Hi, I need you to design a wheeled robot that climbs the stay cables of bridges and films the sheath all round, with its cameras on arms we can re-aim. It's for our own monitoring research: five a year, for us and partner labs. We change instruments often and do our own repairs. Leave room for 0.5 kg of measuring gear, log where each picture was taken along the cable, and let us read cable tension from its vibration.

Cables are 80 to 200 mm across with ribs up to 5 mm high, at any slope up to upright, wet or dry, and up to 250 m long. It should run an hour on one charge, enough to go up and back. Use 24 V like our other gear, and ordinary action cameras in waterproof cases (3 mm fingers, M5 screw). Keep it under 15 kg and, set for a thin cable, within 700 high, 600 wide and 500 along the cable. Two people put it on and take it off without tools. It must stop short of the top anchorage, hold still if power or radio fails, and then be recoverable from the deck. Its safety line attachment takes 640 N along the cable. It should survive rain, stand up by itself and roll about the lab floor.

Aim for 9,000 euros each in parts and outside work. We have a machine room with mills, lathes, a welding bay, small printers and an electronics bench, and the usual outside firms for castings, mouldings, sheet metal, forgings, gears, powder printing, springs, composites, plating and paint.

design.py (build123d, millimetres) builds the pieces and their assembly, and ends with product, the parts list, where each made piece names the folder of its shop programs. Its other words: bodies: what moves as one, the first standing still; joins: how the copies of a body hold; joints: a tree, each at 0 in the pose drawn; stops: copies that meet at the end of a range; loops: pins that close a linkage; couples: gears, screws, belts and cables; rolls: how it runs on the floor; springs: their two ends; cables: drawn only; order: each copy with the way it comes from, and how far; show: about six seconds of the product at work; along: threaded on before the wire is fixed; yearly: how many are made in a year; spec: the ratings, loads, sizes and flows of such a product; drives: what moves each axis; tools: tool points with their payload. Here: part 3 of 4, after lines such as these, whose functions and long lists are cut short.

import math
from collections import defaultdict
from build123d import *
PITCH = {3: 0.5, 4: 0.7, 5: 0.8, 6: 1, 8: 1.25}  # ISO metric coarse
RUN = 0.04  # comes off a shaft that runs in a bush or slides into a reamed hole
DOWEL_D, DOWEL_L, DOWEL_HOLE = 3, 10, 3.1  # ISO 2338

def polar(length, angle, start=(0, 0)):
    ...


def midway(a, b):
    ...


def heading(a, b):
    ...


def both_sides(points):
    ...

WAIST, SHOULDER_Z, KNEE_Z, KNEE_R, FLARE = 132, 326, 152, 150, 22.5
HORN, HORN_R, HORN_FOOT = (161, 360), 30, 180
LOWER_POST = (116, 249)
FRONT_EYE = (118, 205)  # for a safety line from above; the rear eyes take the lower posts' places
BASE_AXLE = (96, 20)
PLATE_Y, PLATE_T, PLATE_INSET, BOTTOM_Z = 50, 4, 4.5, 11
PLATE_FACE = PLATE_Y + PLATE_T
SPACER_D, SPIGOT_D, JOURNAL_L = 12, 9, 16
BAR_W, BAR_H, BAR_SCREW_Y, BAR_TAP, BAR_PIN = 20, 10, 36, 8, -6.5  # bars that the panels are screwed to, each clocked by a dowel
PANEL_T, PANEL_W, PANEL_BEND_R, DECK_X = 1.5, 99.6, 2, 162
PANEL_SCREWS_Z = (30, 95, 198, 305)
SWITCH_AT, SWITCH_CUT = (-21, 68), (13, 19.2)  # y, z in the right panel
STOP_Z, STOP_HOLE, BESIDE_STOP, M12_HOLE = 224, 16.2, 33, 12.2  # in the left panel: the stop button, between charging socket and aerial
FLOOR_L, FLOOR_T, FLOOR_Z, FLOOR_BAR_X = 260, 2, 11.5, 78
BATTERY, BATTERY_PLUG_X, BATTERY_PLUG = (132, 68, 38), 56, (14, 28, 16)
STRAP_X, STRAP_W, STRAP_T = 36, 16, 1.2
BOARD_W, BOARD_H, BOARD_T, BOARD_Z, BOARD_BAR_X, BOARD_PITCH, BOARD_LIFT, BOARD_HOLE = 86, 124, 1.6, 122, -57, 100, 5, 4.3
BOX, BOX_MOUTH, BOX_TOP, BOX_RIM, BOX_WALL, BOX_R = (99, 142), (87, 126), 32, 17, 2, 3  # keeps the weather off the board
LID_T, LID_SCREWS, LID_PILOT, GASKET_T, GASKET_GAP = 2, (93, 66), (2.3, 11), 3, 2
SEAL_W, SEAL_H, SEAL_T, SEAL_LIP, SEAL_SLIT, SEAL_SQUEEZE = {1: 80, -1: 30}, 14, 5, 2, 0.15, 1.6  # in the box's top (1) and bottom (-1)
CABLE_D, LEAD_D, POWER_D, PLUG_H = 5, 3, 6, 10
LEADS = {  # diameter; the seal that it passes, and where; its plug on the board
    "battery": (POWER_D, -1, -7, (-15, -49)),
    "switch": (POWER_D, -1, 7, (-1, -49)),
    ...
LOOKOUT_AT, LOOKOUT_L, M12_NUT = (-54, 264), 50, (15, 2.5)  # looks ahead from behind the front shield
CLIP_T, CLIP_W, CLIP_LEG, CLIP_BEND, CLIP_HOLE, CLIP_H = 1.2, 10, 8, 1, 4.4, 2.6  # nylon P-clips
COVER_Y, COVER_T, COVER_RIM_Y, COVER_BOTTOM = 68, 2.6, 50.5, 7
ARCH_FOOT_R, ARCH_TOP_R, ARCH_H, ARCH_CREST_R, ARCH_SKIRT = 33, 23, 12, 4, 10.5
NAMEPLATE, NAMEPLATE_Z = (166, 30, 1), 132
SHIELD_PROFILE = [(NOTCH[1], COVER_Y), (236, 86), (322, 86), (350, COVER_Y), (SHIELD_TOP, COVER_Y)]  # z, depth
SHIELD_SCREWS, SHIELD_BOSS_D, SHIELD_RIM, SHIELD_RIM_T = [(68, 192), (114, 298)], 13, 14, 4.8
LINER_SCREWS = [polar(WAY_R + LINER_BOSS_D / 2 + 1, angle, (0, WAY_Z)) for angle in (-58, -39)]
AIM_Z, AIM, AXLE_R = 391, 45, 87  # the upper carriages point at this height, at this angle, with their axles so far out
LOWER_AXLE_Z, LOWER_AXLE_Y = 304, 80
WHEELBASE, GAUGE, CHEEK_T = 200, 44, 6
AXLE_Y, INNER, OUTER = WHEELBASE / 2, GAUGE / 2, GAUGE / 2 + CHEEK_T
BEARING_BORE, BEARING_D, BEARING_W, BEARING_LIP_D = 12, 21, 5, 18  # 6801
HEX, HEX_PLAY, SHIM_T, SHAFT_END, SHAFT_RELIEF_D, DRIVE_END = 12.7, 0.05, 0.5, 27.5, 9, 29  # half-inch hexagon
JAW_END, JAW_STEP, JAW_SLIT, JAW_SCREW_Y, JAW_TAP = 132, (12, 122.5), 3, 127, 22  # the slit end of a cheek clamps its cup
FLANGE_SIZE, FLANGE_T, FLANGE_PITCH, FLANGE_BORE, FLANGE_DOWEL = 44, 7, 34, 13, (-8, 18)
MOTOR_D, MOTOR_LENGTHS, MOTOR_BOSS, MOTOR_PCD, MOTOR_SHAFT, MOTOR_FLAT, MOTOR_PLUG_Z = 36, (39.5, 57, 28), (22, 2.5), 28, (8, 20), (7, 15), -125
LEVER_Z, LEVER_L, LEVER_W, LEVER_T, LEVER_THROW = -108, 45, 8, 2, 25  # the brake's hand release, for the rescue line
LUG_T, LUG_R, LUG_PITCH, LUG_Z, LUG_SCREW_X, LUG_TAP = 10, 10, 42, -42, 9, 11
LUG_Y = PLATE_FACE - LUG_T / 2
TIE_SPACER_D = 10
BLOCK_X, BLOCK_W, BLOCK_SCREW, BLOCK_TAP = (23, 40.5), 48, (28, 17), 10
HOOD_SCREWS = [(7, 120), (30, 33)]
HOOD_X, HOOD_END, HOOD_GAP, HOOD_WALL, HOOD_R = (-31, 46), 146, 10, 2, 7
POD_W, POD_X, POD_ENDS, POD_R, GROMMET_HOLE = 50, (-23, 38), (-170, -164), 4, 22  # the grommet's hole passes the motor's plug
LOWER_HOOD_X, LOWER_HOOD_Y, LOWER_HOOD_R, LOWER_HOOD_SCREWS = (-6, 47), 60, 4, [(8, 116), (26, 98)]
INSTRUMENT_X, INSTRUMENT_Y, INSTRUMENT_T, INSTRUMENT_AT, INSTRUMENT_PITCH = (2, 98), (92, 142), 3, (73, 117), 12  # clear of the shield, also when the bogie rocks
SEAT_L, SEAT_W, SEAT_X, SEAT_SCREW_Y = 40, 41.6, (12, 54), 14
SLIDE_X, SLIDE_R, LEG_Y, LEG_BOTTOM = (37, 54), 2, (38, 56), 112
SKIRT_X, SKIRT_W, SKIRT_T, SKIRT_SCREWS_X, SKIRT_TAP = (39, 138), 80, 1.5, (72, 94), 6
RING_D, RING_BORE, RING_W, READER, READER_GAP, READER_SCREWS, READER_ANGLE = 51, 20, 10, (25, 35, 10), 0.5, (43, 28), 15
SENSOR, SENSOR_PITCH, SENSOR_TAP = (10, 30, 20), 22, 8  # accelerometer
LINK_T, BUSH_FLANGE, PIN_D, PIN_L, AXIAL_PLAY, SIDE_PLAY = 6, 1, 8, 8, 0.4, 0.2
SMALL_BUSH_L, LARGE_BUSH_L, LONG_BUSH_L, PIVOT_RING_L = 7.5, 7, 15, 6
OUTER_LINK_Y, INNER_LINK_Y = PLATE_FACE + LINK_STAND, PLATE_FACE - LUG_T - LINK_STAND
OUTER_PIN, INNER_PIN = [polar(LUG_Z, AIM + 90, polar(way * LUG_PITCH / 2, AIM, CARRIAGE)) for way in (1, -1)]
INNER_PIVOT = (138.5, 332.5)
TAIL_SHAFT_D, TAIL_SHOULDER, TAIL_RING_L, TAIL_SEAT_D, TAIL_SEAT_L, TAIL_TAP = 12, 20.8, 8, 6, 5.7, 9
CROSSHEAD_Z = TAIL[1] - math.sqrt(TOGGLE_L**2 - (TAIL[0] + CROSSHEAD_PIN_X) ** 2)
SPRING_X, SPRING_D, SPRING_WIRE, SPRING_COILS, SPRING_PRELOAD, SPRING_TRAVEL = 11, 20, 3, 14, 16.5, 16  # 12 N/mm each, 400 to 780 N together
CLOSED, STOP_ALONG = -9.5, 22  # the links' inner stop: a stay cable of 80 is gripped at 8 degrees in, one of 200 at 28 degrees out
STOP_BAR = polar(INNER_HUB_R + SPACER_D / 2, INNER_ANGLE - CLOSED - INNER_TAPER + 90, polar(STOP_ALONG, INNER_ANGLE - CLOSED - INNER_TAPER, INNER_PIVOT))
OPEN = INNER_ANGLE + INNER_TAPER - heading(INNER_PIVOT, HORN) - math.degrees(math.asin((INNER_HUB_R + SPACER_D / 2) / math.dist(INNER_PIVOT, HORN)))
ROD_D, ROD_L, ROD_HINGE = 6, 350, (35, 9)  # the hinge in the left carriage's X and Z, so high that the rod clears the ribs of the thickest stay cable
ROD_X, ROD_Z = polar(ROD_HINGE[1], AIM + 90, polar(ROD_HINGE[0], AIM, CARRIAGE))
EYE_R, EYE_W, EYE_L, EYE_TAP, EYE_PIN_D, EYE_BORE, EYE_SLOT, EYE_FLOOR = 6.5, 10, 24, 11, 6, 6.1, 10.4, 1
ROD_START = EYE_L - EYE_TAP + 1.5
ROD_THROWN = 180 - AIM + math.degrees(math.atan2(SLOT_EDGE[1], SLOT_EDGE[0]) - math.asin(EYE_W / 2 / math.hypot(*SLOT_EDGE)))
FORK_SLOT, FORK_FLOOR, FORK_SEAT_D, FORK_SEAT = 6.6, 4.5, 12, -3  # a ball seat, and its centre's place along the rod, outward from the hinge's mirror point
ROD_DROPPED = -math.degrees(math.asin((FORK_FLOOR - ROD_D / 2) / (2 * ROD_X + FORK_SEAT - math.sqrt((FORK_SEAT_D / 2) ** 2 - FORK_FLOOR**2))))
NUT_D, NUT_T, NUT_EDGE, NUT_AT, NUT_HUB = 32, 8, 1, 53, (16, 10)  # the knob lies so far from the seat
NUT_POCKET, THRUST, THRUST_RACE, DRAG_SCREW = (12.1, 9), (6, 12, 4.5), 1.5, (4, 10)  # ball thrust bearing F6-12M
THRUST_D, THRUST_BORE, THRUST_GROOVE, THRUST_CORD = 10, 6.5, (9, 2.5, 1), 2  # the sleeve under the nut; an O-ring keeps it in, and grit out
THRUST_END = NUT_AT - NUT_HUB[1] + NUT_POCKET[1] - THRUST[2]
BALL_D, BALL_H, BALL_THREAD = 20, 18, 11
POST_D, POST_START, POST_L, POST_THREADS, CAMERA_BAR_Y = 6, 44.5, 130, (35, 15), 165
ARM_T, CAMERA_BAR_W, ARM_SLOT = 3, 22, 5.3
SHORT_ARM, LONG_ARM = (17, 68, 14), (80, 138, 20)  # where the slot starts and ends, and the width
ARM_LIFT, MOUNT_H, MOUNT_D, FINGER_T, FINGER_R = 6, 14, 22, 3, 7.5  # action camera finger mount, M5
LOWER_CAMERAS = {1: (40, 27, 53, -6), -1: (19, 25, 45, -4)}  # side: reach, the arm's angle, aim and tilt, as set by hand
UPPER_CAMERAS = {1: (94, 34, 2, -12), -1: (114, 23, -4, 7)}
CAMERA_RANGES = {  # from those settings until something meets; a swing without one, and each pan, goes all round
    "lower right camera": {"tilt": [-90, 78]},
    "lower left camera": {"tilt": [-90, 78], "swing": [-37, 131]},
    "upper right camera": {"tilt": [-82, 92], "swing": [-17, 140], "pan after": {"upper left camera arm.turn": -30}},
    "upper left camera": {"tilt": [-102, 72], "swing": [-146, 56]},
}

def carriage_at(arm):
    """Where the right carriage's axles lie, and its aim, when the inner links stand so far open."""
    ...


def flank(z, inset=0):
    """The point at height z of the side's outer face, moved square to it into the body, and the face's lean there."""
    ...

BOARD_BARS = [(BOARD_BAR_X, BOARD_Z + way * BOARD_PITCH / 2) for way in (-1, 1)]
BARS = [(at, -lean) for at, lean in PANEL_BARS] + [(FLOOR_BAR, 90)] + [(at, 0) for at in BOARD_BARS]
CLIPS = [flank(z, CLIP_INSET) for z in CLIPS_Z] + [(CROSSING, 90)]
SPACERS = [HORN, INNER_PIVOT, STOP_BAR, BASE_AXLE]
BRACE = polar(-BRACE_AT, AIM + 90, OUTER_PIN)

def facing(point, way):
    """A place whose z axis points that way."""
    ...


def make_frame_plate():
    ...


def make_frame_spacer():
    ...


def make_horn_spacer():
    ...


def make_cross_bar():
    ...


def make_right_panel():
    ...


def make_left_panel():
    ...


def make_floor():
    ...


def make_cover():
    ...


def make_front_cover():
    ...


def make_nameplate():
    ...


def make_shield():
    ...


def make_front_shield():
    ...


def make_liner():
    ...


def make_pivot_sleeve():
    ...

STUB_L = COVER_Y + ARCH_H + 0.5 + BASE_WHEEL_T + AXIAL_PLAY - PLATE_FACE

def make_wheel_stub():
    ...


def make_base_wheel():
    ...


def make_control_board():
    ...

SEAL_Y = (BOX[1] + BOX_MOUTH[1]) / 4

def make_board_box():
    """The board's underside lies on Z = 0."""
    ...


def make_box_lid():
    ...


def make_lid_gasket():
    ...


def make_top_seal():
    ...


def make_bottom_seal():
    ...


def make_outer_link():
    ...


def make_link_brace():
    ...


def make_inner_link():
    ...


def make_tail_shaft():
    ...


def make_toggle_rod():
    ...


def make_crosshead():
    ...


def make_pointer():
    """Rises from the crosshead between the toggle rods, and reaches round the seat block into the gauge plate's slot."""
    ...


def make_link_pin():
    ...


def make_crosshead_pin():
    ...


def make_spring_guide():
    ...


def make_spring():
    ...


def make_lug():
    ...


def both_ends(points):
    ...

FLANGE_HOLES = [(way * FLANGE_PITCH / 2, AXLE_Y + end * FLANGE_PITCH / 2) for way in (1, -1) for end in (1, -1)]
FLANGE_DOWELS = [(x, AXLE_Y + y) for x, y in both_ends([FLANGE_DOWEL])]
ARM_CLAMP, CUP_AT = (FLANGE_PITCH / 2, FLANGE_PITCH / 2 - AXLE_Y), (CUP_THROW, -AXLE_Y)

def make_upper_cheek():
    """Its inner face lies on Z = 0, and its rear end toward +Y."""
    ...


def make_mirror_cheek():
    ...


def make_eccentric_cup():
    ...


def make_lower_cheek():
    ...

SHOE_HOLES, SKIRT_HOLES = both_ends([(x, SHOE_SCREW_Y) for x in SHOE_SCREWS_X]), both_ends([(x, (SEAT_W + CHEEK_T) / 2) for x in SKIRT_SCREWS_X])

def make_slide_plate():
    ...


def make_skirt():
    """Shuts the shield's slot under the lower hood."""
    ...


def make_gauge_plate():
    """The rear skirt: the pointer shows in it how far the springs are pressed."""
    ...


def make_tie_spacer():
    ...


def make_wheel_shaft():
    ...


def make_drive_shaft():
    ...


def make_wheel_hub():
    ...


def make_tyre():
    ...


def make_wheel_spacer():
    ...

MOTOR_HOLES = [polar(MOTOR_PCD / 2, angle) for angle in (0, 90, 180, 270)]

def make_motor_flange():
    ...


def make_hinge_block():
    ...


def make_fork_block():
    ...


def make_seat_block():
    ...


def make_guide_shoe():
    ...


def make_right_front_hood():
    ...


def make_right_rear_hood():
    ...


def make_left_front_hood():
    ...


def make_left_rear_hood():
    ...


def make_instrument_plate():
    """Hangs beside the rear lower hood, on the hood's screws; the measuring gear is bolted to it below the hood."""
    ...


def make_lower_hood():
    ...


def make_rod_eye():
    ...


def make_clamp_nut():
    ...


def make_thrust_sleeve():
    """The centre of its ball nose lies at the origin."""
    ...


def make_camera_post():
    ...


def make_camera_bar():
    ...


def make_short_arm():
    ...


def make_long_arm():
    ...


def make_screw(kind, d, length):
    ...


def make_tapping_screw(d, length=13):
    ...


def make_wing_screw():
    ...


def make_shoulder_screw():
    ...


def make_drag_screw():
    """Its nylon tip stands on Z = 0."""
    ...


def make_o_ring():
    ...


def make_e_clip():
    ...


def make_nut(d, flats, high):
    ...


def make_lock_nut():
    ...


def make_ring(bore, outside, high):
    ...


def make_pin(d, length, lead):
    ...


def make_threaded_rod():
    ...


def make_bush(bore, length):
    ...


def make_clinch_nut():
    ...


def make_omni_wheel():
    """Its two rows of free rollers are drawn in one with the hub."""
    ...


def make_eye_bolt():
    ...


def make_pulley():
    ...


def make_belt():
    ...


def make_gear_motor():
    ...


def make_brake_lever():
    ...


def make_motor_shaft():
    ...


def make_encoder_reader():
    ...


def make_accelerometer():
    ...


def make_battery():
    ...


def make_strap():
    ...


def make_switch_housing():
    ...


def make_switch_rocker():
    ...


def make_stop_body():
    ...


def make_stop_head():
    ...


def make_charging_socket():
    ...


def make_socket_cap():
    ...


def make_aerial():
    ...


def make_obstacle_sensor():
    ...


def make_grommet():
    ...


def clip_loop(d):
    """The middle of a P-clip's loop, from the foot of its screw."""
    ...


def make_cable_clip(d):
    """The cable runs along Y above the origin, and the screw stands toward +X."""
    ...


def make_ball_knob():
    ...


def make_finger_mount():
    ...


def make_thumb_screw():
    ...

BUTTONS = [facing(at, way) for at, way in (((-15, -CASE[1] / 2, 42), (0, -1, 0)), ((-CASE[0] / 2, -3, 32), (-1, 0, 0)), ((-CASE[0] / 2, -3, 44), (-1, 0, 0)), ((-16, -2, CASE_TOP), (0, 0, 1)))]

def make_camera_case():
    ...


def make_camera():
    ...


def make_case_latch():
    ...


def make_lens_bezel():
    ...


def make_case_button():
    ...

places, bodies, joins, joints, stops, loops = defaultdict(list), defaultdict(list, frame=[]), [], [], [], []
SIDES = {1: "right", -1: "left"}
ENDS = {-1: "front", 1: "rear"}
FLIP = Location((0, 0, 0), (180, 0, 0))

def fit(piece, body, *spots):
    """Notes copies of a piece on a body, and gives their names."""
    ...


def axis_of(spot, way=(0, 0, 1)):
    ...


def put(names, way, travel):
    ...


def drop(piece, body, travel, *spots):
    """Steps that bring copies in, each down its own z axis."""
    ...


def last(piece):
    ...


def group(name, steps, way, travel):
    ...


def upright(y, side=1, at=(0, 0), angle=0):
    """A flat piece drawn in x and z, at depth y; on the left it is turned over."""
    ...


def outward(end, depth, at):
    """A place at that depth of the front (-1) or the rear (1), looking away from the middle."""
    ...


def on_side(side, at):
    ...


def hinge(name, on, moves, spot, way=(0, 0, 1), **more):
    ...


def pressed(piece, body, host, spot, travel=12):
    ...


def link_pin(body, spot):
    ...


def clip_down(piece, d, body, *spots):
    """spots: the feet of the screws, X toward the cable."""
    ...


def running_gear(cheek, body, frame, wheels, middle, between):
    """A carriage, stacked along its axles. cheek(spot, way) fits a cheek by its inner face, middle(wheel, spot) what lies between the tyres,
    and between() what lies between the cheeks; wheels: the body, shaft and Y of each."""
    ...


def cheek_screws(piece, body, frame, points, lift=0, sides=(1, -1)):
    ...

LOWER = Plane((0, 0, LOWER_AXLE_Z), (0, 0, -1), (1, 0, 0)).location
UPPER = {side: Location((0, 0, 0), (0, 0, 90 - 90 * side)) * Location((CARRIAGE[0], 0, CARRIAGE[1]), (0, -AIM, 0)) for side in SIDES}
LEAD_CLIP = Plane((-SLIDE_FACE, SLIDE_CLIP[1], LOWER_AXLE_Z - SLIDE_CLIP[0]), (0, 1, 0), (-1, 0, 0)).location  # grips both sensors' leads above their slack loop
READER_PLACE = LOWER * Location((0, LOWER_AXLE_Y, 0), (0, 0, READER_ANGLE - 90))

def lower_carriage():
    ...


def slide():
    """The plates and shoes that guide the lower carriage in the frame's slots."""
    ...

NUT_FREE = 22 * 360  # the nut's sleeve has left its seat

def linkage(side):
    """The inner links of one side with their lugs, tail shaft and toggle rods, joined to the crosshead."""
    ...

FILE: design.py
def outer_links(side):
    name, steps = f"{SIDES[side]} outer links", []
    for end in (1, -1):
        link = [{"put": fit("Outer link", name, upright(end * OUTER_LINK_Y, side, HORN))}]
        for bush, at in (("Large bush", HORN), ("Small bush", OUTER_PIN)):
            link += pressed(bush, name, last("Outer link"), outward(end, OUTER_LINK_Y - LINK_T / 2, on_side(side, at)) * FLIP)
        screw = outward(end, OUTER_LINK_Y + LINK_T / 2, on_side(side, BRACE))
        if end > 0:
            link += [put(fit("Link brace", name, outward(end, 0, on_side(side, BRACE))), (0, -1, 0), 20)]
        steps += group(f"{SIDES[side]} {ENDS[end]} outer link", link, (0, end, 0), 130)
        steps += drop("Washer M5", name, 10, screw) + drop("Screw M5x16", name, 20, screw * Location((0, 0, 1)))
        steps += drop("Pivot sleeve", "frame", 20, outward(end, PLATE_FACE, on_side(side, HORN)))
        steps += link_pin(f"{SIDES[side]} carriage", outward(end, PLATE_FACE + PIN_L, on_side(side, OUTER_PIN)))
    hinge(f"{SIDES[side]} outer pivot", "frame", name, Location((side * HORN[0], 0, HORN[1])), (0, side, 0))
    loops.append({"between": [name, f"{SIDES[side]} carriage"], "at": [side * OUTER_PIN[0], 0, OUTER_PIN[1]], "axis": [0, side, 0]})
    return steps


ROD_PLACE = Location((-ROD_X, 0, ROD_Z), (0, 90, 0))  # z along the tie rod, from its hinge


def upper_carriage(side):
    name, frame = SIDES[side], UPPER[side]
    body, way = f"{name} carriage", axis_of(frame)
    wheels = [f"{name} {end} wheel" for end in ENDS.values()][::side]
    ties = both_ends([(LUG_SCREW_X, LUG_Y), (-LUG_SCREW_X, LUG_Y)])

    def cheek(spot, up):
        hand = side * up
        piece = "Upper cheek" if hand > 0 else "Mirror cheek"
        steps = [{"put": fit(piece, body, spot)}] + drop("Eccentric cup", body, 12, spot * Location((CUP_AT[0], hand * CUP_AT[1], 0)))
        joins.append([last("Eccentric cup"), last(piece), "clamp"])
        steps += drop("Screw M3x20", body, 25, spot * facing((JAW_STEP[0], -hand * JAW_SCREW_Y, -CHEEK_T / 2), (1, 0, 0)))
        for x, y in FLANGE_DOWELS * (up > 0):
            steps += pressed("Dowel", body, last(piece), spot * Location((x, hand * y, DOWEL_L / 2 - CHEEK_T)) * FLIP)
        return steps

    def between():
        pulleys = [copy for wheel, y in zip(wheels, (-AXLE_Y, AXLE_Y)) for copy in fit("Pulley", wheel, frame * Location((0, y, 0)))]
        steps = group(f"{name} belt", [{"put": pulleys}, {"put": fit("Belt", body, frame), "in_place": "wound"}], way, 50)
        steps += drop("Tie spacer", body, 60, *[frame * Location((*at, 0)) for at in ties])
        if side > 0:
            return steps + drop("Fork block", body, 60, frame)
        block = [{"put": fit("Hinge block", body, frame)}, put(fit("Rod eye", "tie rod", upright(0, 1, (-ROD_X, ROD_Z))), way, 40)]
        block += pressed("Hinge pin", body, "Hinge block-1", outward(1, -BLOCK_W / 2 + 4, (-ROD_X, ROD_Z)), 60)
        return steps + group("rod hinge", block, way, 60)

    axles = [(wheel, "Drive shaft" if "rear" in wheel else "Wheel shaft", y) for wheel, y in zip(wheels, (-AXLE_Y, AXLE_Y))]
    steps = running_gear(cheek, body, frame, axles, lambda wheel, axle: [], between)
    steps += cheek_screws("Sunk screw M5x14", body, frame, both_ends([BLOCK_SCREW]))
    face = frame * Location((0, side * AXLE_Y, -OUTER - FLANGE_T))
    release, lever = f"{name} brake lever", face * Location((0, 0, LEVER_Z))
    hinge(release, body, release, lever, range=[-LEVER_THROW, LEVER_THROW], holds_by="hand")
    motor = [{"put": fit("Gear motor", body, face) + fit("Motor shaft", f"{name} rear wheel", face) + fit("Brake lever", release, lever)}] + drop("Motor flange", body, 30, face)
    motor += drop("Sunk screw M3x12", body, 20, *[face * Location((*at, FLANGE_T)) for at in MOTOR_HOLES])
    steps += group(f"{name} motor", motor, axis_of(frame, (0, 0, -1)), 30)
    steps += cheek_screws("Screw M5x12", body, frame, [(x, side * y) for x, y in FLANGE_HOLES], FLANGE_T, (-1,))
    return group(body, steps, way, 250) + drop("Sunk screw M5x65", body, 70, *[frame * Location((*at, OUTER)) for at in ties])


def upper_hoods(side):
    name, frame, steps = SIDES[side], UPPER[side], []
    body, way = f"{name} carriage", axis_of(frame, (1, 0, 0))
    steps.append(put(fit(f"{name.title()} front hood", body, frame), way, 90))
    steps.append(put(fit(f"{name.title()} rear hood", body, frame), way, 90))
    steps += drop("Grommet", body, 10, frame * facing((POD_X[1], side * AXLE_Y, MOTOR_PLUG_Z), (1, 0, 0)))
    (near, far) = [[(x, end * side * y) for end in ENDS] for x, y in HOOD_SCREWS[::-1]]
    steps += cheek_screws("Button screw M4x6", body, frame, far[:1], HOOD_WALL, (-1,))
    steps += cheek_screws("Black screw M4x6", body, frame, near + far, HOOD_WALL, (1,))
    return steps + cheek_screws("Black screw M4x6", body, frame, near, HOOD_WALL, (-1,))


def camera(name, on, foot, arm, slot, reach, aim, tilt, screw):
    """A slotted arm under its clamp screw, and the camera on it. foot: the face under the screw, X toward its tail; aim: the mount's turn."""
    body, mount, clamp, ranges = f"{name} arm", f"{name} mount", foot * Location((0, 0, ARM_LIFT)), CAMERA_RANGES[name]
    root = clamp * Location((-reach, 0, 0))
    pivot = root * Location((0, 0, ARM_T + MOUNT_H), (0, 0, aim))
    steps = [{"put": fit(arm, body, root)}] + drop("Finger mount", mount, 20, pivot)
    steps += drop("Washer M5", mount, 10, root * FLIP) + drop("Locking screw M5x10", mount, 12, root * FLIP * Location((0, 0, 1)))
    steps = drop("Arm spacer", on, 10, foot) + group(body, steps, axis_of(clamp), 30)
    steps += drop("Washer M5", on, 10, clamp * Location((0, 0, ARM_T))) + drop(screw, on, 20, clamp * Location((0, 0, ARM_T + 1)))
    pose = pivot * Location((0, 0, 0), (tilt, 0, 0))
    unit = [copy for piece in ("Camera case", "Camera", "Case latch", "Lens bezel") for copy in fit(piece, name, pose)] + fit("Case button", name, *[pose * at for at in BUTTONS])
    steps += [put(unit, axis_of(pivot), 20)] + drop("Thumb screw", mount, 25, pivot * facing((-2.5 * FINGER_T, 0, 0), (-1, 0, 0)))
    joints.append({"name": body, "type": "turn-slide", "on": on, "moves": body, "at": list(clamp.position), "axis": axis_of(clamp, (-1, 0, 0)), "about": axis_of(clamp),
                   "range": {"slide": [slot[0] - reach, slot[1] - reach], "turn": ranges.get("swing")}, "holds_by": [last("Washer M5"), last(arm)]})
    stops.extend({"joint": f"{body}.slide", "at": end - reach, "between": [last(arm), last(screw)]} for end in slot[:2])
    hinge(f"{name} pan", body, mount, pivot, holds_by=[last("Finger mount"), last(arm)], after=ranges.get("pan after", {}))
    hinge(f"{name} tilt", mount, name, pivot, (1, 0, 0), range=ranges["tilt"], holds_by=[last("Finger mount"), last("Camera case")])
    return steps


def lower_camera(side):
    reach, angle, aim, tilt = LOWER_CAMERAS[side]
    middle = on_side(side, midway(HORN, LOWER_POST))
    lean = heading(on_side(side, LOWER_POST), on_side(side, HORN))
    posts = [outward(-1, CAMERA_BAR_Y, on_side(side, at)) for at in (HORN, LOWER_POST)]
    steps = drop("Thin nut M6", "frame", 20, *[at * Location((0, 0, -3)) for at in posts]) + drop("Camera bar", "frame", 20, upright(-CAMERA_BAR_Y, 1, middle, lean))
    steps += drop("Nut M6", "frame", 12, *[at * Location((0, 0, ARM_T)) for at in posts])
    tail, lens = 90 + side * (90 + angle), 90 + side * (90 - aim)
    foot = upright(-CAMERA_BAR_Y - ARM_T, 1, middle, tail)
    steps += camera(f"lower {SIDES[side]} camera", "frame", foot, "Short arm", SHORT_ARM, reach, lens + 90 - tail, tilt, "Screw M5x20")
    return steps + drop("Lock nut M5", "frame", 12, outward(-1, CAMERA_BAR_Y, middle) * FLIP)


def upper_camera(side):
    reach, angle, aim, tilt = UPPER_CAMERAS[side]
    body, foot = f"{SIDES[side]} carriage", UPPER[side] * Location((ARM_CLAMP[0], side * ARM_CLAMP[1], OUTER))
    tail = side * (90 + angle)
    return camera(f"upper {SIDES[side]} camera", body, foot * Location((0, 0, 0), (0, 0, tail)), "Long arm", LONG_ARM, reach, aim - 90 - tail, tilt, "Wing screw")


BAR_PLACES = [upright(0, side, at, angle) for at, angle in BARS for side in SIDES if side > 0 or at not in BOARD_BARS]
BOARD_PLACE = Plane((BOARD_BAR_X - BAR_W / 2 - BOARD_LIFT, 0, BOARD_Z), (0, -1, 0), (-1, 0, 0)).location
SWITCH_PLACE = Plane((WAIST, *SWITCH_AT), (0, 0, 1), (1, 0, 0)).location
STOP_PLACE, CHARGE_PLACE, AERIAL_PLACE = [facing((-flank(STOP_Z)[0][0], way * BESIDE_STOP, STOP_Z), (polar(-1, FLARE)[0], 0, polar(-1, FLARE)[1])) for way in (0, -1, 1)]
LOOKOUT_PLACE = outward(-1, SHIELD_PROFILE[1][1] - 0.5, LOOKOUT_AT)
CLIP_PLACES = {side: [outward(1, PLATE_FACE, on_side(side, at)) * Location((0, 0, 0), (0, 0, 90 + side * (90 + lean))) for at, lean in CLIPS] for side in SIDES}


def frame_plate(end):
    steps = [{"put": fit("Frame plate", "frame", outward(end, PLATE_Y, (0, 0)))}]
    for at in both_sides([LOWER_POST] + [FRONT_EYE] * (end < 0)):
        steps += pressed("Clinch nut", "frame", last("Frame plate"), outward(end, PLATE_Y, at) * FLIP)
    if end < 0:
        steps += drop("Obstacle sensor", "frame", 40, LOOKOUT_PLACE)
        return steps + drop("Nut M12", "frame", 40, outward(end, PLATE_FACE, LOOKOUT_AT), outward(end, PLATE_Y, LOOKOUT_AT) * FLIP)
    pins = [(bar * Location((BAR_PIN, 0, 0))).position for bar in BAR_PLACES]
    dowels = fit("Dowel", "frame", *[outward(end, PLATE_FACE, (at.X, at.Z)) * FLIP for at in pins])
    joins.extend([dowel, last("Frame plate"), "press"] for dowel in dowels)
    return steps + [put(dowels, (0, -1, 0), 12)]


def pivot_rings(end):
    """They keep the inner links and their bushes from walking along the spacers."""
    return [put(fit("Pivot ring", "frame", *[outward(end, PLATE_Y - PIVOT_RING_L, at) for at in both_sides([INNER_PIVOT])]), (0, -1, 0), 120)]


def plate_screws(end):
    heads = [outward(end, PLATE_FACE, at) for at in both_sides([INNER_PIVOT, STOP_BAR])]
    steps = drop("Washer M6", "frame", 10, *heads) + drop("Button screw M6x16", "frame", 20, *[at * Location((0, 0, 1.6)) for at in heads])
    return steps + drop("Button screw M4x10", "frame", 15, *[outward(end, PLATE_FACE, (at.position.X, at.position.Z)) for at in BAR_PLACES])


def liners():
    steps = [{"put": fit("Liner", "frame", upright(0, side)), "path": [[-10 * side, 0, 54], [-30 * side, 0, 0], [0, 0, 200]]} for side in SIDES]
    return steps + liner_screws(1)


def liner_screws(end):
    return drop("Tapping screw", "frame", 15, *[outward(end, PLATE_FACE, at) for at in both_sides(LINER_SCREWS)])


def electrics():
    holes = [BOARD_PLACE * Location((u * BAR_SCREW_Y, v * BOARD_PITCH / 2, BOARD_T)) for u in (1, -1) for v in (1, -1)]
    box = [{"put": fit("Board box", "frame", BOARD_PLACE)}] + drop("Control board", "frame", 40, BOARD_PLACE)
    steps = group("electrics", box, (0, -1, 0), 120) + drop("Button screw M4x16", "frame", 20, *holes)
    joins.extend(["Board box-1", f"Cross bar-{len(BAR_PLACES) - k}", "glue"] for k in (0, 1))  # bedded in sealant, which shuts the screws' holes
    for end, seal in ((1, "Top seal"), (-1, "Bottom seal")):
        steps.append(put(fit(seal, "frame", BOARD_PLACE * Location((0, end * SEAL_Y, BOX_TOP - SEAL_H / 2), (90, 0, 0))), (-1, 0, 0), SEAL_H + 2))
    return steps


def box_lid():
    """It goes on from below, once all leads are plugged in."""
    steps = [{"put": fit(piece, "frame", BOARD_PLACE * Location((0, 0, z))), "path": [[-2, 0, 0], [0, 0, -200]]} for piece, z in (("Lid gasket", BOX_TOP), ("Box lid", BOX_TOP + GASKET_GAP))]
    return steps + drop("Lid screw", "frame", 15, *[BOARD_PLACE * Location((0, 0, BOX_TOP + GASKET_GAP + LID_T)) * at for at in GridLocations(*LID_SCREWS, 2, 3)])


def floor_and_panels():
    top = FLOOR_Z + FLOOR_T
    floor = [{"put": fit("Floor", "frame", Location((0, 0, FLOOR_Z)))}] + drop("Battery", "frame", 50, Location((0, 0, top)))
    floor += [{"put": fit("Strap", "frame", *[Location((side * STRAP_X, 0, top)) for side in SIDES]), "in_place": "tied"}]
    joins.extend([f"Strap-{k}", "Battery-1", "tie"] for k in (1, 2))  # each closes on itself by hook and loop
    steps = group("battery floor", floor, (0, 0, -1), 60)
    steps += drop("Locking screw M4x10", "frame", 15, *[Location((side * FLOOR_BAR_X, end * BAR_SCREW_Y, FLOOR_Z)) * FLIP for side in SIDES for end in ENDS])
    right = [{"put": fit("Right panel", "frame", upright(0, 1))}]
    right += [put(fit("Switch housing", "frame", SWITCH_PLACE) + fit("Switch rocker", "rocker", SWITCH_PLACE * Location((0, 0, 1), (0, -10, 0))), (1, 0, 0), 30)]
    joins.append(["Switch housing-1", "Right panel-1", "snap"])
    hinge("main switch", "frame", "rocker", SWITCH_PLACE * Location((0, 0, 1)), (0, 1, 0), range=[0, 20])
    left = [{"put": fit("Left panel", "frame", upright(0, -1))}, put(fit("Stop body", "frame", STOP_PLACE) + fit("Stop head", "stop button", STOP_PLACE), axis_of(STOP_PLACE), 40)]
    left += drop("Stop nut", "frame", 40, STOP_PLACE * FLIP * Location((0, 0, PANEL_T))) + drop("Charging socket", "frame", 25, CHARGE_PLACE)
    left += drop("Socket nut", "frame", 25, CHARGE_PLACE * FLIP * Location((0, 0, PANEL_T))) + drop("Socket cap", "frame", 10, CHARGE_PLACE * Location((0, 0, 2)))
    joins.append(["Socket cap-1", "Charging socket-1", "press"])
    left += drop("Aerial", "frame", 20, AERIAL_PLACE) + drop("Nut M12", "frame", 15, AERIAL_PLACE * FLIP * Location((0, 0, PANEL_T)))
    joints.append({"name": "stop button", "type": "slide", "on": "frame", "moves": "stop button", "at": list(STOP_PLACE.position), "axis": axis_of(STOP_PLACE, (0, 0, -1)), "range": [0, 4]})
    steps += group("right panel", right, (1, 0, 0), 90) + group("left panel", left, (-1, 0, 0), 90)
    heads = [facing((side * x, end * BAR_SCREW_Y, z), (side * polar(1, -lean)[0], 0, polar(1, -lean)[1])) for side in SIDES for (x, z), lean in map(flank, PANEL_SCREWS_Z) for end in ENDS]
    return steps + drop("Button screw M4x10", "frame", 15, *heads)


def shell(end):
    """What goes on the outside of one frame plate."""
    face, way = outward(end, 0, (0, 0)), (0, end, 0)
    hood = LOWER if end > 0 else LOWER * FLIP
    skirt = hood * Location((0, LEG_Y[1], 0), (-90, 0, 0))
    steps = drop("Gauge plate" if end > 0 else "Skirt", "lower carriage", 100, skirt)
    steps += drop("Black screw M3x6", "lower carriage", 10, *[skirt * Location((*at, SKIRT_T)) for at in SKIRT_HOLES])
    steps += [put(fit("Lower hood", "bogie", hood), way, 100)] + drop("Shield" if end > 0 else "Front shield", "frame", 100, face)
    steps += drop("Button screw M4x8", "frame", 15, *[outward(end, PLATE_FACE + 4, at) for at in both_sides(SHIELD_SCREWS)])
    posts = [LOWER_POST] + [FRONT_EYE] * (end < 0)
    steps += drop("Pivot sleeve", "frame", 20, *[outward(end, PLATE_FACE, at) for at in both_sides(posts)])
    steps += drop("Wheel stub", "frame", 20, *[outward(end, PLATE_FACE, at) for at in both_sides([BASE_AXLE])])
    if end > 0:
        steps += clip_down("Cable clip", CABLE_D, "frame", *CLIP_PLACES[1], *CLIP_PLACES[-1])
    steps += drop("Cover" if end > 0 else "Front cover", "frame", 120, face)
    seats = [outward(end, COVER_Y, at) for at in both_sides([HORN, *posts])]
    steps += drop("Cover washer", "frame", 10, *seats)
    heads = [at * Location((0, 0, 1.5)) for at in seats]
    if end > 0:
        steps += drop("Button screw M6x25", "frame", 35, *heads[:2]) + drop("Tether eye", "frame", 30, *heads[2:])
    else:
        for head, at in zip(heads, both_sides([HORN, LOWER_POST])):
            post = [{"put": fit("Camera post", "frame", outward(end, POST_START, at))}, put(fit("Nut M6", "frame", head), (0, 1, 0), 35)]
            steps += group(f"post {len(places['Camera post'])}", post, way, 30)
        steps += drop("Nameplate", "frame", 10, outward(end, COVER_Y, (0, NAMEPLATE_Z)))
        joins.append(["Nameplate-1", last("Front cover"), "glue"])
        steps += drop("Tether eye", "frame", 30, *heads[4:])
    for side in SIDES:
        name, axle = f"{ENDS[end]} {SIDES[side]} base wheel", outward(end, COVER_Y + ARCH_H + 0.5, on_side(side, BASE_AXLE))
        tip = outward(end, PLATE_FACE + STUB_L, on_side(side, BASE_AXLE))
        steps += drop("Base wheel" if side > 0 else "Omni wheel", name, 25, axle) + drop("Washer M4", "frame", 10, tip) + drop("Button screw M4x6", "frame", 10, tip * Location((0, 0, 0.8)))
        hinge(name, "frame", name, axle)
    steps += cheek_screws("Black screw M4x6", "bogie", hood, LOWER_HOOD_SCREWS, HOOD_WALL, (-1,) if end > 0 else (1, -1))
    if end > 0:
        steps += drop("Instrument plate", "bogie", 20, hood * Location((0, 0, OUTER + HOOD_WALL)))
        steps += cheek_screws("Button screw M4x10", "bogie", hood, LOWER_HOOD_SCREWS, HOOD_WALL + INSTRUMENT_T, (1,))
    return steps

def tie_rod():
    def along(z):
        return ROD_PLACE * Location((0, 0, z))

    rod = [{"put": fit("Tie rod", "tie rod", along(ROD_START + ROD_L))}, put(fit("Thin nut M6", "tie rod", along(EYE_L)), (-1, 0, 0), 20)]
    steps = [{"group": "tie rod", "steps": rod}, {"put": ["@tie rod"], "path": [[EYE_TAP + 2, 0, 0], [0, 0, 150]]}]
    seat = 2 * ROD_X + FORK_SEAT
    nut, race = along(seat + NUT_AT - NUT_HUB[1]), along(seat + THRUST_END)
    races = fit("Thrust race", "thrust sleeve", race) + fit("Thrust cage", "clamp nut", race * Location((0, 0, THRUST_RACE)))
    sleeve = [{"put": fit("Thrust sleeve", "thrust sleeve", along(seat))}] + drop("O-ring", "thrust sleeve", 10, race * Location((0, 0, -THRUST_GROOVE[2] - THRUST_GROOVE[1] / 2)))
    knob = [{"put": fit("Clamp nut", "clamp nut", nut)}, put(races, (-1, 0, 0), 15)] + group("thrust sleeve", sleeve, (-1, 0, 0), 15)
    steps += group("clamp nut", knob, (1, 0, 0), 220) + drop("Ball knob", "tie rod", 20, along(ROD_START + ROD_L - BALL_THREAD))
    steps += drop("Drag screw", "clamp nut", 15, nut * facing((ROD_D / 2, 0, NUT_HUB[1] + NUT_T / 2), (1, 0, 0)))
    axles, aim = carriage_at(CLOSED)
    eye = polar(ROD_HINGE[1], aim + 90, polar(ROD_HINGE[0], aim, axles))
    span = (-eye[0], eye[1]), polar(FORK_SEAT, aim - AIM, eye)  # from hinge to seat, with the links at their inner stop
    turns = [360 * travel / PITCH[ROD_D] for travel in (math.dist(*span) - seat, ROD_START + ROD_L - BALL_THREAD - seat - NUT_AT - NUT_T)]
    hinge("tie rod", "left carriage", "tie rod", Location(ROD_PLACE.position), (0, -1, 0), range=[ROD_DROPPED, ROD_THROWN], after={"clamp nut": NUT_FREE}, holds_by="hand")
    joints.append({"name": "clamp nut", "type": "screw", "on": "tie rod", "moves": "clamp nut", "at": list(ROD_PLACE.position), "axis": [1, 0, 0], "pitch": PITCH[ROD_D],
                   "range": turns, "after": {"right arm": CLOSED, "springs": 0, "tie rod": heading(*span) + aim - AIM}})
    hinge("thrust sleeve", "clamp nut", "thrust sleeve", race)
    stops.extend({"joint": "clamp nut", "at": at, "between": pair} for at, pair in zip(turns, (["Thrust sleeve-1", "Fork block-1"], ["Clamp nut-1", "Ball knob-1"])))
    stops.extend({"joint": "tie rod", "at": at, "between": pair} for at, pair in ((ROD_DROPPED, ["Tie rod-1", "Fork block-1"]), (ROD_THROWN, ["Rod eye-1", "Hinge block-1"])))
    return steps


order = frame_plate(1)
order += [put(fit("Horn spacer", "frame", *[outward(1, 0, at) for at in both_sides(SPACERS[:1])]), (0, -1, 0), 20)]
order += [put(fit("Frame spacer", "frame", *[outward(1, 0, at) for at in both_sides(SPACERS[1:])]), (0, -1, 0), 20)]
order += [put(fit("Cross bar", "frame", *BAR_PLACES), (0, -1, 0), 20)] + plate_screws(1) + electrics()
order += pivot_rings(1) + group("linkage", lower_carriage() + linkage(-1) + linkage(1) + slide(), (0, -1, 0), 260) + pivot_rings(-1)
order += liners() + group("front plate", frame_plate(-1), (0, -1, 0), 120) + plate_screws(-1) + liner_screws(-1)
order += outer_links(1) + outer_links(-1) + shell(1) + shell(-1) + box_lid() + floor_and_panels()
order += upper_carriage(1) + upper_carriage(-1) + upper_hoods(1) + upper_hoods(-1) + tie_rod()
for hand in SIDES:
    order += upper_camera(hand) + lower_camera(hand)

joints.append({"name": "lower carriage", "type": "slide", "on": "frame", "moves": "lower carriage", "at": [0, 0, LOWER_AXLE_Z], "axis": [0, 0, -1]})
joints.append({"name": "springs", "type": "slide", "on": "lower carriage", "moves": "crosshead", "at": [0, 0, CROSSHEAD_Z], "axis": [0, 0, 1], "range": [0, SPRING_TRAVEL], "after": {"right arm": 0}})
stops += [
    {"joint": "springs", "at": 0, "between": ["Long bush-1", "Stop washer-1"]},
    {"joint": "springs", "at": SPRING_TRAVEL, "between": ["Crosshead-1", "Spring guide-1"]},
    {"joint": "right arm", "at": CLOSED, "between": ["Inner link-3", "Frame spacer-3"]},
    {"joint": "right arm", "at": OPEN, "between": ["Inner link-3", "Horn spacer-1"]},
]


def cable(d, *points):
    """points: (body, place), from plug to plug; each takes its heading from its neighbours."""
    spots = [Vector(at) for _, at in points]
    ways = [(spots[min(k + 1, len(spots) - 1)] - spots[max(k - 1, 0)]).normalized() for k in range(len(spots))]
    return {"d": d, "finish": "black rubber", "through": [[body, [round(v, 1) for v in at], [round(v, 3) for v in way]] for (body, _), at, way in zip(points, spots, ways)]}


def on(body, *points):
    return [(body, at) for at in points]


def spot(place, at):
    return (place * Location(at)).position


def plug(name):
    """The last stretch of a lead: through the box's seal, and down onto the board."""
    _, end, x, (u, v) = LEADS[name]
    level = BOX_TOP - SEAL_H / 2
    points = [(x, end * (SEAL_Y + 8), level), (x, end * SEAL_Y, level), (x, end * (SEAL_Y - 6), level), (u, v + end * 4, level - 4), (u, v, BOARD_T + PLUG_H)]
    return on("frame", *[spot(BOARD_PLACE, at) for at in points])  # its keyed housing isn't drawn


def motor_cable(side):
    """From the motor through the pod's grommet, in a loop that gives the clamp its travel, and down behind the rear cover."""
    pod = [spot(UPPER[side], (x, side * AXLE_Y, MOTOR_PLUG_Z)) for x in (MOTOR_D / 2 + 6, POD_X[1], POD_X[1] + 8)]
    loop = [(side * x, y, z) for x, y, z in ((198, 96, 413), (215, 86, 405), (221, 74, 380), (214, 63, 354), (199, 58, 336), (187, 58, 321), (177, 58, 303))]
    clips = [spot(at, clip_loop(CABLE_D)) for at in CLIP_PLACES[side][:2]]
    if side > 0:
        across = [spot(CLIP_PLACES[way][2], clip_loop(CABLE_D)) for way in SIDES]
        inside = [(112, 58, 140), (100, 58, 95), *across, (-80, 58, 90), (-88, 58, 112), (-86, 58, 180), (-86, 56, 203), (-89, 46, 214), (-94, 31, 215), (-97, 23, 207)]
    else:
        inside = [(-132, 59, 217), (-113, 61, 212), (-102, 57, 212), (-97, 47, 212), (-97, 37, 207)]
    return cable(CABLE_D, *on(f"{SIDES[side]} carriage", *pod, *loop[:2]), *on("frame", *loop[2:], *clips, *inside), *plug(f"{SIDES[side]} motor"))


def sensor_lead(name, place, body, start):
    """Out of the cheek's window, and in a slack loop from the clip to the box; place: its side in the clip."""
    reach, _, high = clip_loop(2 * LEAD_D)
    held = [spot(LEAD_CLIP, (reach + place * LEAD_D / 2, way * CLIP_W / 2, high)) for way in (-1, 1)]
    y, seal = held[0].Y, -LEADS[name][2]
    loop = [(x, y + (seal - y) * share, z) for x, z, share in ((-54, 232, 0.2), (-66, 242, 0.4), (-80, 250, 0.6), (-94, 240, 0.8), (-98, 215, 1))]
    return cable(LEAD_D, *on(body, *start), *on("lower carriage", (-22, y, 304), (-31, y, 296), *held, (-38, y, 240)), *on("frame", *loop), *plug(name))


# Supply rails:
#   24 V pack: the 7S2P battery, 5 Ah, through the board's 10 A fuse and the main switch, on leads of 2 x 1.3 mm2; 6.3 A at most. The charging socket reaches the pack through the same fuse.
#   24 V stop loop: from the pack rail through a 1 A fuse and the stop button, on a two-core lead; 0.6 A. It feeds both brakes, the coil of relay K1 and the obstacle sensor.
#   24 V drives: from the pack rail through K1, whose coil the stop button and the controller both break; 5.5 A at most. Released, K1 lays 10 ohms across this rail.
#   5 V: a 1 A converter on the pack rail, for the controller, the encoders and the accelerometer. 3.3 V: a regulator on the 5 V rail, for the radio's amplifier; 0.15 A.
# Right and left motor: one DRV8871 bridge each, limited to 2.75 A, which is the gearbox's peak torque, on an eight-core motor cable (2 x 0.5 mm2 and 6 x 0.14 mm2, Micro-Fit).
# Their brakes (24 V, 0.25 A each): a MOSFET output on the stop loop, which a motor that is being turned can't feed. Their Hall encoders: controller inputs. Both on the motor cables.
# Odometer: two controller inputs, four-core lead. Accelerometer: I2C, four-core lead. Obstacle sensor: a controller input, three-core lead. Aerial: coaxial lead.
# The cameras run on their own cells. No two plugs on the board are alike, but for the motors'. The battery's lead unplugs at the pack, and the panels' leads have slack.
# Rescue: a second line on both brake levers lifts the brakes of a dead robot. It rolls down at under 0.1 m/s, its motors feeding the 10 ohms, and stops when the line is let go.
cables = [
    motor_cable(1),
    motor_cable(-1),
    cable(POWER_D, *on("frame", (BATTERY_PLUG_X, BATTERY_PLUG[1] / 2, 60), (54, 28, 60), (42, 41, 54), (16, 42, 45), (-66, 42, 42), (-88, 36, 39), (-97, 21, 35), (-97, 10, 39)), *plug("battery")),
    cable(POWER_D, *on("frame", spot(SWITCH_PLACE, (3.5, 0, -20)), (100, -22, 71), (88, -32, 62), (72, -42, 48), (50, -42, 44), (-66, -42, 42), (-88, -36, 39), (-97, -21, 35), (-97, -10, 39)), *plug("switch")),
    cable(LEAD_D, *on("frame", spot(CHARGE_PLACE, (0, 2, -18.5)), (-132, -36, 237), (-116, -42, 238), (-103, -40, 226), (-97, -34, 210)), *plug("charger")),
    cable(LEAD_D, *on("frame", spot(STOP_PLACE, (0, 0, -34)), spot(STOP_PLACE, (0, 0, -42)), (-112, -8, 238), (-108, -16, 224), (-99, -23, 210)), *plug("stop")),
    cable(LEAD_D, *on("frame", spot(AERIAL_PLACE, (0, 0, -10)), (-140, 33, 232), (-122, 27, 227), (-107, 16, 220), (-98, 12, 208)), *plug("aerial")),
    cable(LEAD_D, *on("frame", spot(LOOKOUT_PLACE, (0, 0, -LOOKOUT_L)), (-56, -24, 264), (-66, -16, 260), (-82, -15, 246), (-95, -15, 220)), *plug("obstacle")),
    sensor_lead("odometer", 1, "bogie", [spot(READER_PLACE, (RING_D / 2 + READER_GAP + READER[0], 0, 0)), (-4, 25, 296), (-12, 19, 305)]),
    sensor_lead("accelerometer", -1, "lower carriage", [spot(LOWER, (SEAT_X[0] - SENSOR[0], 0, 0)), (-3, 2, 309), (-12, 6, 309)]),
]

# Screws in metal go in with medium thread locker. Those that are undone on site, on the camera arms and under the battery, have a lock nut or a nylon patch instead.
SCREWS = {
    "Screw M3x16": ("ISO4762", 3, 16), "Screw M3x20": ("ISO4762", 3, 20), "Screw M3x30": ("ISO4762", 3, 30), "Screw M4x20": ("ISO4762", 4, 20),
    "Screw M5x12": ("ISO4762", 5, 12), "Screw M5x16": ("ISO4762", 5, 16), "Screw M5x20": ("ISO4762", 5, 20),
    "Black screw M3x6": ("ISO7380", 3, 6), "Black screw M4x6": ("ISO7380", 4, 6), "Button screw M4x6": ("ISO7380", 4, 6), "Button screw M4x8": ("ISO7380", 4, 8),
    "Button screw M4x10": ("ISO7380", 4, 10), "Button screw M4x16": ("ISO7380", 4, 16), "Button screw M5x10": ("ISO7380", 5, 10),
    "Button screw M6x16": ("ISO7380", 6, 16), "Button screw M6x25": ("ISO7380", 6, 25),
    "Sunk screw M3x12": ("ISO10642", 3, 12), "Sunk screw M5x14": ("ISO10642", 5, 14), "Sunk screw M5x55": ("ISO10642", 5, 55), "Sunk screw M5x65": ("ISO10642", 5, 65),
    "Locking screw M4x10": ("ISO7380", 4, 10), "Locking screw M5x10": ("ISO7380", 5, 10),
}


def copies(piece, shape=None):
    shape = shape or make_screw(*SCREWS[piece])
    return [spot * shape for spot in places[piece]]


if __name__ == "__main__":
    assembly = Compound(children=[
        *copies("Frame plate", make_frame_plate()),  # Frame plate
        *copies("Frame spacer", make_frame_spacer()),  # Frame spacer
        *copies("Horn spacer", make_horn_spacer()),  # Horn spacer
        *copies("Cross bar", make_cross_bar()),  # Cross bar
        *copies("Right panel", make_right_panel()),  # Right panel
        *copies("Left panel", make_left_panel()),  # Left panel
        *copies("Floor", make_floor()),  # Floor
        *copies("Front cover", make_front_cover()),  # Front cover
        *copies("Cover", make_cover()),  # Cover
        *copies("Nameplate", make_nameplate()),  # Nameplate
        *copies("Shield", make_shield()),  # Shield
        *copies("Front shield", make_front_shield()),  # Front shield
        *copies("Liner", make_liner()),  # Liner
        *copies("Pivot sleeve", make_pivot_sleeve()),  # Pivot sleeve
        *copies("Wheel stub", make_wheel_stub()),  # Wheel stub
        *copies("Base wheel", make_base_wheel()),  # Base wheel
        *copies("Control board", make_control_board()),  # Control board
        *copies("Board box", make_board_box()),  # Board box
        *copies("Box lid", make_box_lid()),  # Box lid
        *copies("Lid gasket", make_lid_gasket()),  # Lid gasket
        *copies("Top seal", make_top_seal()),  # Top seal
        *copies("Bottom seal", make_bottom_seal()),  # Bottom seal
        *copies("Outer link", make_outer_link()),  # Outer link
        *copies("Link brace", make_link_brace()),  # Link brace
        *copies("Inner link", make_inner_link()),  # Inner link
        *copies("Tail shaft", make_tail_shaft()),  # Tail shaft
        *copies("Toggle rod", make_toggle_rod()),  # Toggle rod
        *copies("Crosshead", make_crosshead()),  # Crosshead
        *copies("Pointer", make_pointer()),  # Pointer
        *copies("Link pin", make_link_pin()),  # Link pin
        *copies("Crosshead pin", make_crosshead_pin()),  # Crosshead pin
        *copies("Spring guide", make_spring_guide()),  # Spring guide
        *copies("Spring", make_spring()),  # Spring
        *copies("Lug", make_lug()),  # Lug
        *copies("Upper cheek", make_upper_cheek()),  # Upper cheek
        *copies("Mirror cheek", make_mirror_cheek()),  # Mirror cheek
        *copies("Eccentric cup", make_eccentric_cup()),  # Eccentric cup
        *copies("Lower cheek", make_lower_cheek()),  # Lower cheek
        *copies("Slide plate", make_slide_plate()),  # Slide plate
        *copies("Skirt", make_skirt()),  # Skirt
        *copies("Gauge plate", make_gauge_plate()),  # Gauge plate
        *copies("Tie spacer", make_tie_spacer()),  # Tie spacer
        *copies("Wheel shaft", make_wheel_shaft()),  # Wheel shaft
        *copies("Drive shaft", make_drive_shaft()),  # Drive shaft
        *copies("Wheel hub", make_wheel_hub()),  # Wheel hub
        *copies("Tyre", make_tyre()),  # Tyre
        *copies("Wheel spacer", make_wheel_spacer()),  # Wheel spacer
        *copies("Motor flange", make_motor_flange()),  # Motor flange
        *copies("Hinge block", make_hinge_block()),  # Hinge block
        *copies("Fork block", make_fork_block()),  # Fork block
        *copies("Seat block", make_seat_block()),  # Seat block
        *copies("Guide shoe", make_guide_shoe()),  # Guide shoe
        *copies("Right front hood", make_right_front_hood()),  # Right front hood
        *copies("Right rear hood", make_right_rear_hood()),  # Right rear hood
        *copies("Left front hood", make_left_front_hood()),  # Left front hood
        *copies("Left rear hood", make_left_rear_hood()),  # Left rear hood
        *copies("Lower hood", make_lower_hood()),  # Lower hood
        *copies("Instrument plate", make_instrument_plate()),  # Instrument plate
        *copies("Rod eye", make_rod_eye()),  # Rod eye
        *copies("Clamp nut", make_clamp_nut()),  # Clamp nut
        *copies("Thrust sleeve", make_thrust_sleeve()),  # Thrust sleeve
        *copies("Camera post", make_camera_post()),  # Camera post
        *copies("Camera bar", make_camera_bar()),  # Camera bar
        *copies("Short arm", make_short_arm()),  # Short arm
        *copies("Long arm", make_long_arm()),  # Long arm
        *copies("Bearing outer ring", make_ring(15.2, BEARING_D, BEARING_W)),  # Bearing outer ring
        *copies("Bearing inner ring", make_ring(BEARING_BORE, 14.9, BEARING_W)),  # Bearing inner ring
        *copies("Shim", make_ring(BEARING_BORE + 0.1, 15, SHIM_T)),  # Shim
        *copies("Pulley", make_pulley()),  # Pulley
        *copies("Belt", make_belt()),  # Belt
        *copies("Gear motor", make_gear_motor()),  # Gear motor
        *copies("Motor shaft", make_motor_shaft()),  # Motor shaft
        *copies("Brake lever", make_brake_lever()),  # Brake lever
        *copies("Encoder ring", make_ring(RING_BORE, RING_D, RING_W)),  # Encoder ring
        *copies("Encoder reader", make_encoder_reader()),  # Encoder reader
        *copies("Reader spacer", make_ring(3.2, 6, INNER - READER[2] / 2)),  # Reader spacer
        *copies("Accelerometer", make_accelerometer()),  # Accelerometer
        *copies("Obstacle sensor", make_obstacle_sensor()),  # Obstacle sensor
        *copies("Aerial", make_aerial()),  # Aerial
        *copies("Small bush", make_bush(PIN_D, SMALL_BUSH_L)),  # Small bush
        *copies("Large bush", make_bush(SPACER_D, LARGE_BUSH_L)),  # Large bush
        *copies("Long bush", make_bush(PIN_D, LONG_BUSH_L)),  # Long bush
        *copies("E-clip", make_e_clip()),  # E-clip
        *copies("Pivot ring", make_ring(SPACER_D + 0.2, 18, PIVOT_RING_L)),  # Pivot ring
        *copies("Tail ring", make_ring(PIN_D + 0.2, 12, TAIL_RING_L)),  # Tail ring
        *copies("Stop washer", make_ring(5.3, 15, 1.2)),  # Stop washer
        *copies("Hinge pin", make_pin(EYE_PIN_D, BLOCK_W - 8, 0.6)),  # Hinge pin
        *copies("Dowel", make_pin(DOWEL_D, DOWEL_L, 0.3)),  # Dowel
        *copies("Shoulder screw", make_shoulder_screw()),  # Shoulder screw
        *copies("Tie rod", make_threaded_rod()),  # Tie rod
        *copies("Thin nut M6", make_nut(6, 10, 3)),  # Thin nut M6
        *copies("Ball knob", make_ball_knob()),  # Ball knob
        *copies("Thrust race", make_ring(THRUST[0] + RUN, THRUST[1] - 0.2, THRUST_RACE)),  # Thrust race
        *copies("Thrust cage", make_ring(THRUST[0] + 0.2, THRUST[1], THRUST[2] - THRUST_RACE)),  # Thrust cage
        *copies("O-ring", make_o_ring()),  # O-ring
        *copies("Drag screw", make_drag_screw()),  # Drag screw
        *copies("Battery", make_battery()),  # Battery
        *copies("Strap", make_strap()),  # Strap
        *copies("Switch housing", make_switch_housing()),  # Switch housing
        *copies("Switch rocker", make_switch_rocker()),  # Switch rocker
        *copies("Stop body", make_stop_body()),  # Stop body
        *copies("Stop head", make_stop_head()),  # Stop head
        *copies("Stop nut", make_ring(16, 20, 4)),  # Stop nut
        *copies("Charging socket", make_charging_socket()),  # Charging socket
        *copies("Socket nut", make_nut(12, 14, 4.3)),  # Socket nut
        *copies("Socket cap", make_socket_cap()),  # Socket cap
        *copies("Grommet", make_grommet()),  # Grommet
        *copies("Cable clip", make_cable_clip(CABLE_D)),  # Cable clip
        *copies("Lead clip", make_cable_clip(2 * LEAD_D)),  # Lead clip
        *copies("Tether eye", make_eye_bolt()),  # Tether eye
        *copies("Omni wheel", make_omni_wheel()),  # Omni wheel
        *copies("Cover washer", make_ring(6.4, 16, 1.5)),  # Cover washer
        *copies("Arm spacer", make_ring(5.3, TIE_SPACER_D, ARM_LIFT)),  # Arm spacer
        *copies("Finger mount", make_finger_mount()),  # Finger mount
        *copies("Thumb screw", make_thumb_screw()),  # Thumb screw
        *copies("Camera case", make_camera_case()),  # Camera case
        *copies("Camera", make_camera()),  # Camera
        *copies("Case latch", make_case_latch()),  # Case latch
        *copies("Lens bezel", make_lens_bezel()),  # Lens bezel
        *copies("Case button", make_case_button()),  # Case button
        *copies("Washer M4", make_ring(4.3, 9, 0.8)),  # Washer M4
        *copies("Washer M5", make_ring(5.3, 10, 1)),  # Washer M5
        *copies("Washer M6", make_ring(6.4, 12, 1.6)),  # Washer M6
        *copies("Lock nut M5", make_lock_nut()),  # Lock nut M5
        *copies("Nut M6", make_nut(6, 10, 5.2)),  # Nut M6
        *copies("Nut M12", make_nut(12, *M12_NUT)),  # Nut M12
        *copies("Clinch nut", make_clinch_nut()),  # Clinch nut
        *copies("Tapping screw", make_tapping_screw(3.5)),  # Tapping screw
        *copies("Lid screw", make_tapping_screw(2.9)),  # Lid screw
        *copies("Screw M3x16"),  # Screw M3x16
        *copies("Screw M3x20"),  # Screw M3x20
        *copies("Screw M3x30"),  # Screw M3x30
        *copies("Screw M4x20"),  # Screw M4x20
        *copies("Screw M5x12"),  # Screw M5x12
        *copies("Screw M5x16"),  # Screw M5x16
        *copies("Button screw M4x6"),  # Button screw M4x6
        *copies("Button screw M4x8"),  # Button screw M4x8
        *copies("Black screw M4x6"),  # Black screw M4x6
        *copies("Black screw M3x6"),  # Black screw M3x6
        *copies("Button screw M4x10"),  # Button screw M4x10
        *copies("Button screw M4x16"),  # Button screw M4x16
        *copies("Button screw M5x10"),  # Button screw M5x10
        *copies("Screw M5x20"),  # Screw M5x20
        *copies("Button screw M6x16"),  # Button screw M6x16
        *copies("Button screw M6x25"),  # Button screw M6x25
        *copies("Sunk screw M3x12"),  # Sunk screw M3x12
        *copies("Sunk screw M5x14"),  # Sunk screw M5x14
        *copies("Sunk screw M5x55"),  # Sunk screw M5x55
        *copies("Sunk screw M5x65"),  # Sunk screw M5x65
        *copies("Locking screw M4x10"),  # Locking screw M4x10
        *copies("Locking screw M5x10"),  # Locking screw M5x10
        *copies("Wing screw", make_wing_screw()),  # Wing screw
    ])

MADE = {  # material and finish
    "Frame plate": ("aluminium 6061-T6", "aluminium"),
    "Frame spacer": ("aluminium 6061-T6", "aluminium"),
    "Horn spacer": ("aluminium 6061-T6", "aluminium"),
    "Cross bar": ("aluminium 6061-T6", "aluminium"),
    "Right panel": ("aluminium 5052-H32", "#262626 paint"),
    "Left panel": ("aluminium 5052-H32", "#262626 paint"),
    "Floor": ("aluminium 5052-H32", "#262626 paint"),
    "Cover": ("ABS", "#f5a623 paint"),
    "Front cover": ("ABS", "#f5a623 paint"),
    "Nameplate": ("stainless steel 304", "#6b6660 paint"),
    "Shield": ("PA12", "#2a2827 plastic"),
    "Liner": ("PA12", "#2a2827 plastic"),
    "Pivot sleeve": ("stainless steel 303", "stainless steel"),
    "Wheel stub": ("stainless steel 303", "stainless steel"),
    "Base wheel": ("acetal (POM)", "black plastic"),
    "Control board": ("FR4", "green plastic"),
    "Outer link": ("aluminium 6061-T6", "#303032 anodised aluminium"),
    "Link brace": ("aluminium 6061-T6", "aluminium"),
    "Inner link": ("aluminium 6061-T6", "#303032 anodised aluminium"),
    "Tail shaft": ("alloy steel 42CrMo4", "zinc steel"),
    "Toggle rod": ("aluminium 6061-T6", "aluminium"),
    "Crosshead": ("aluminium 6061-T6", "aluminium"),
    "Link pin": ("stainless steel 303", "stainless steel"),
    "Crosshead pin": ("stainless steel 303", "stainless steel"),
    "Spring guide": ("stainless steel 303", "stainless steel"),
    "Spring": ("spring steel", "zinc steel"),
    "Lug": ("aluminium 6061-T6", "aluminium"),
    "Upper cheek": ("aluminium 6061-T6", "#303032 anodised aluminium"),
    "Lower cheek": ("aluminium 6061-T6", "#303032 anodised aluminium"),
    "Tie spacer": ("aluminium 6061-T6", "aluminium"),
    "Wheel shaft": ("stainless steel 303", "stainless steel"),
    "Wheel hub": ("aluminium 6061-T6", "#303032 anodised aluminium"),
    "Tyre": ("TPU", "#4a4a4a rubber"),
    "Wheel spacer": ("aluminium 6061-T6", "aluminium"),
    "Motor flange": ("aluminium 6061-T6", "aluminium"),
    "Hinge block": ("aluminium 6061-T6", "#303032 anodised aluminium"),
    "Fork block": ("aluminium 6061-T6", "#303032 anodised aluminium"),
    "Seat block": ("aluminium 6061-T6", "aluminium"),
    "Guide shoe": ("acetal (POM)", "black plastic"),
    "Right front hood": ("PA12", "#38393c plastic"),
    "Right rear hood": ("PA12", "#38393c plastic"),
    "Left front hood": ("PA12", "#38393c plastic"),
    "Left rear hood": ("PA12", "#38393c plastic"),
    "Lower hood": ("PA12", "#2a2827 plastic"),
    "Instrument plate": ("aluminium 6061-T6", "#303032 anodised aluminium"),
    "Rod eye": ("stainless steel 303", "stainless steel"),
    "Clamp nut": ("brass C360", "nickel"),
    "Camera post": ("stainless steel 304", "stainless steel"),
    "Camera bar": ("aluminium 6061-T6", "aluminium"),
    "Short arm": ("aluminium 6061-T6", "aluminium"),
    "Long arm": ("aluminium 6061-T6", "aluminium"),
    "Front shield": ("PA12", "#2a2827 plastic"),
    "Board box": ("PA12", "#2a2827 plastic"),
    "Box lid": ("aluminium 5052-H32", "aluminium"),
    "Lid gasket": ("foam", "black foam"),
    "Top seal": ("rubber EPDM", "black rubber"),
    "Bottom seal": ("rubber EPDM", "black rubber"),
    "Pointer": ("stainless steel 304", "stainless steel"),
    "Mirror cheek": ("aluminium 6061-T6", "#303032 anodised aluminium"),
    "Eccentric cup": ("aluminium 6061-T6", "aluminium"),
    "Slide plate": ("aluminium 6061-T6", "#303032 anodised aluminium"),
    "Skirt": ("aluminium 5052-H32", "#262626 paint"),
    "Gauge plate": ("aluminium 5052-H32", "aluminium"),
    "Drive shaft": ("alloy steel 42CrMo4", "zinc steel"),
    "Thrust sleeve": ("stainless steel 303", "stainless steel"),
}


def thread(male, d, start, end, pitch=None):
    return {"male": male, "d": d, "pitch": pitch or PITCH[d], "from": start, "to": end}
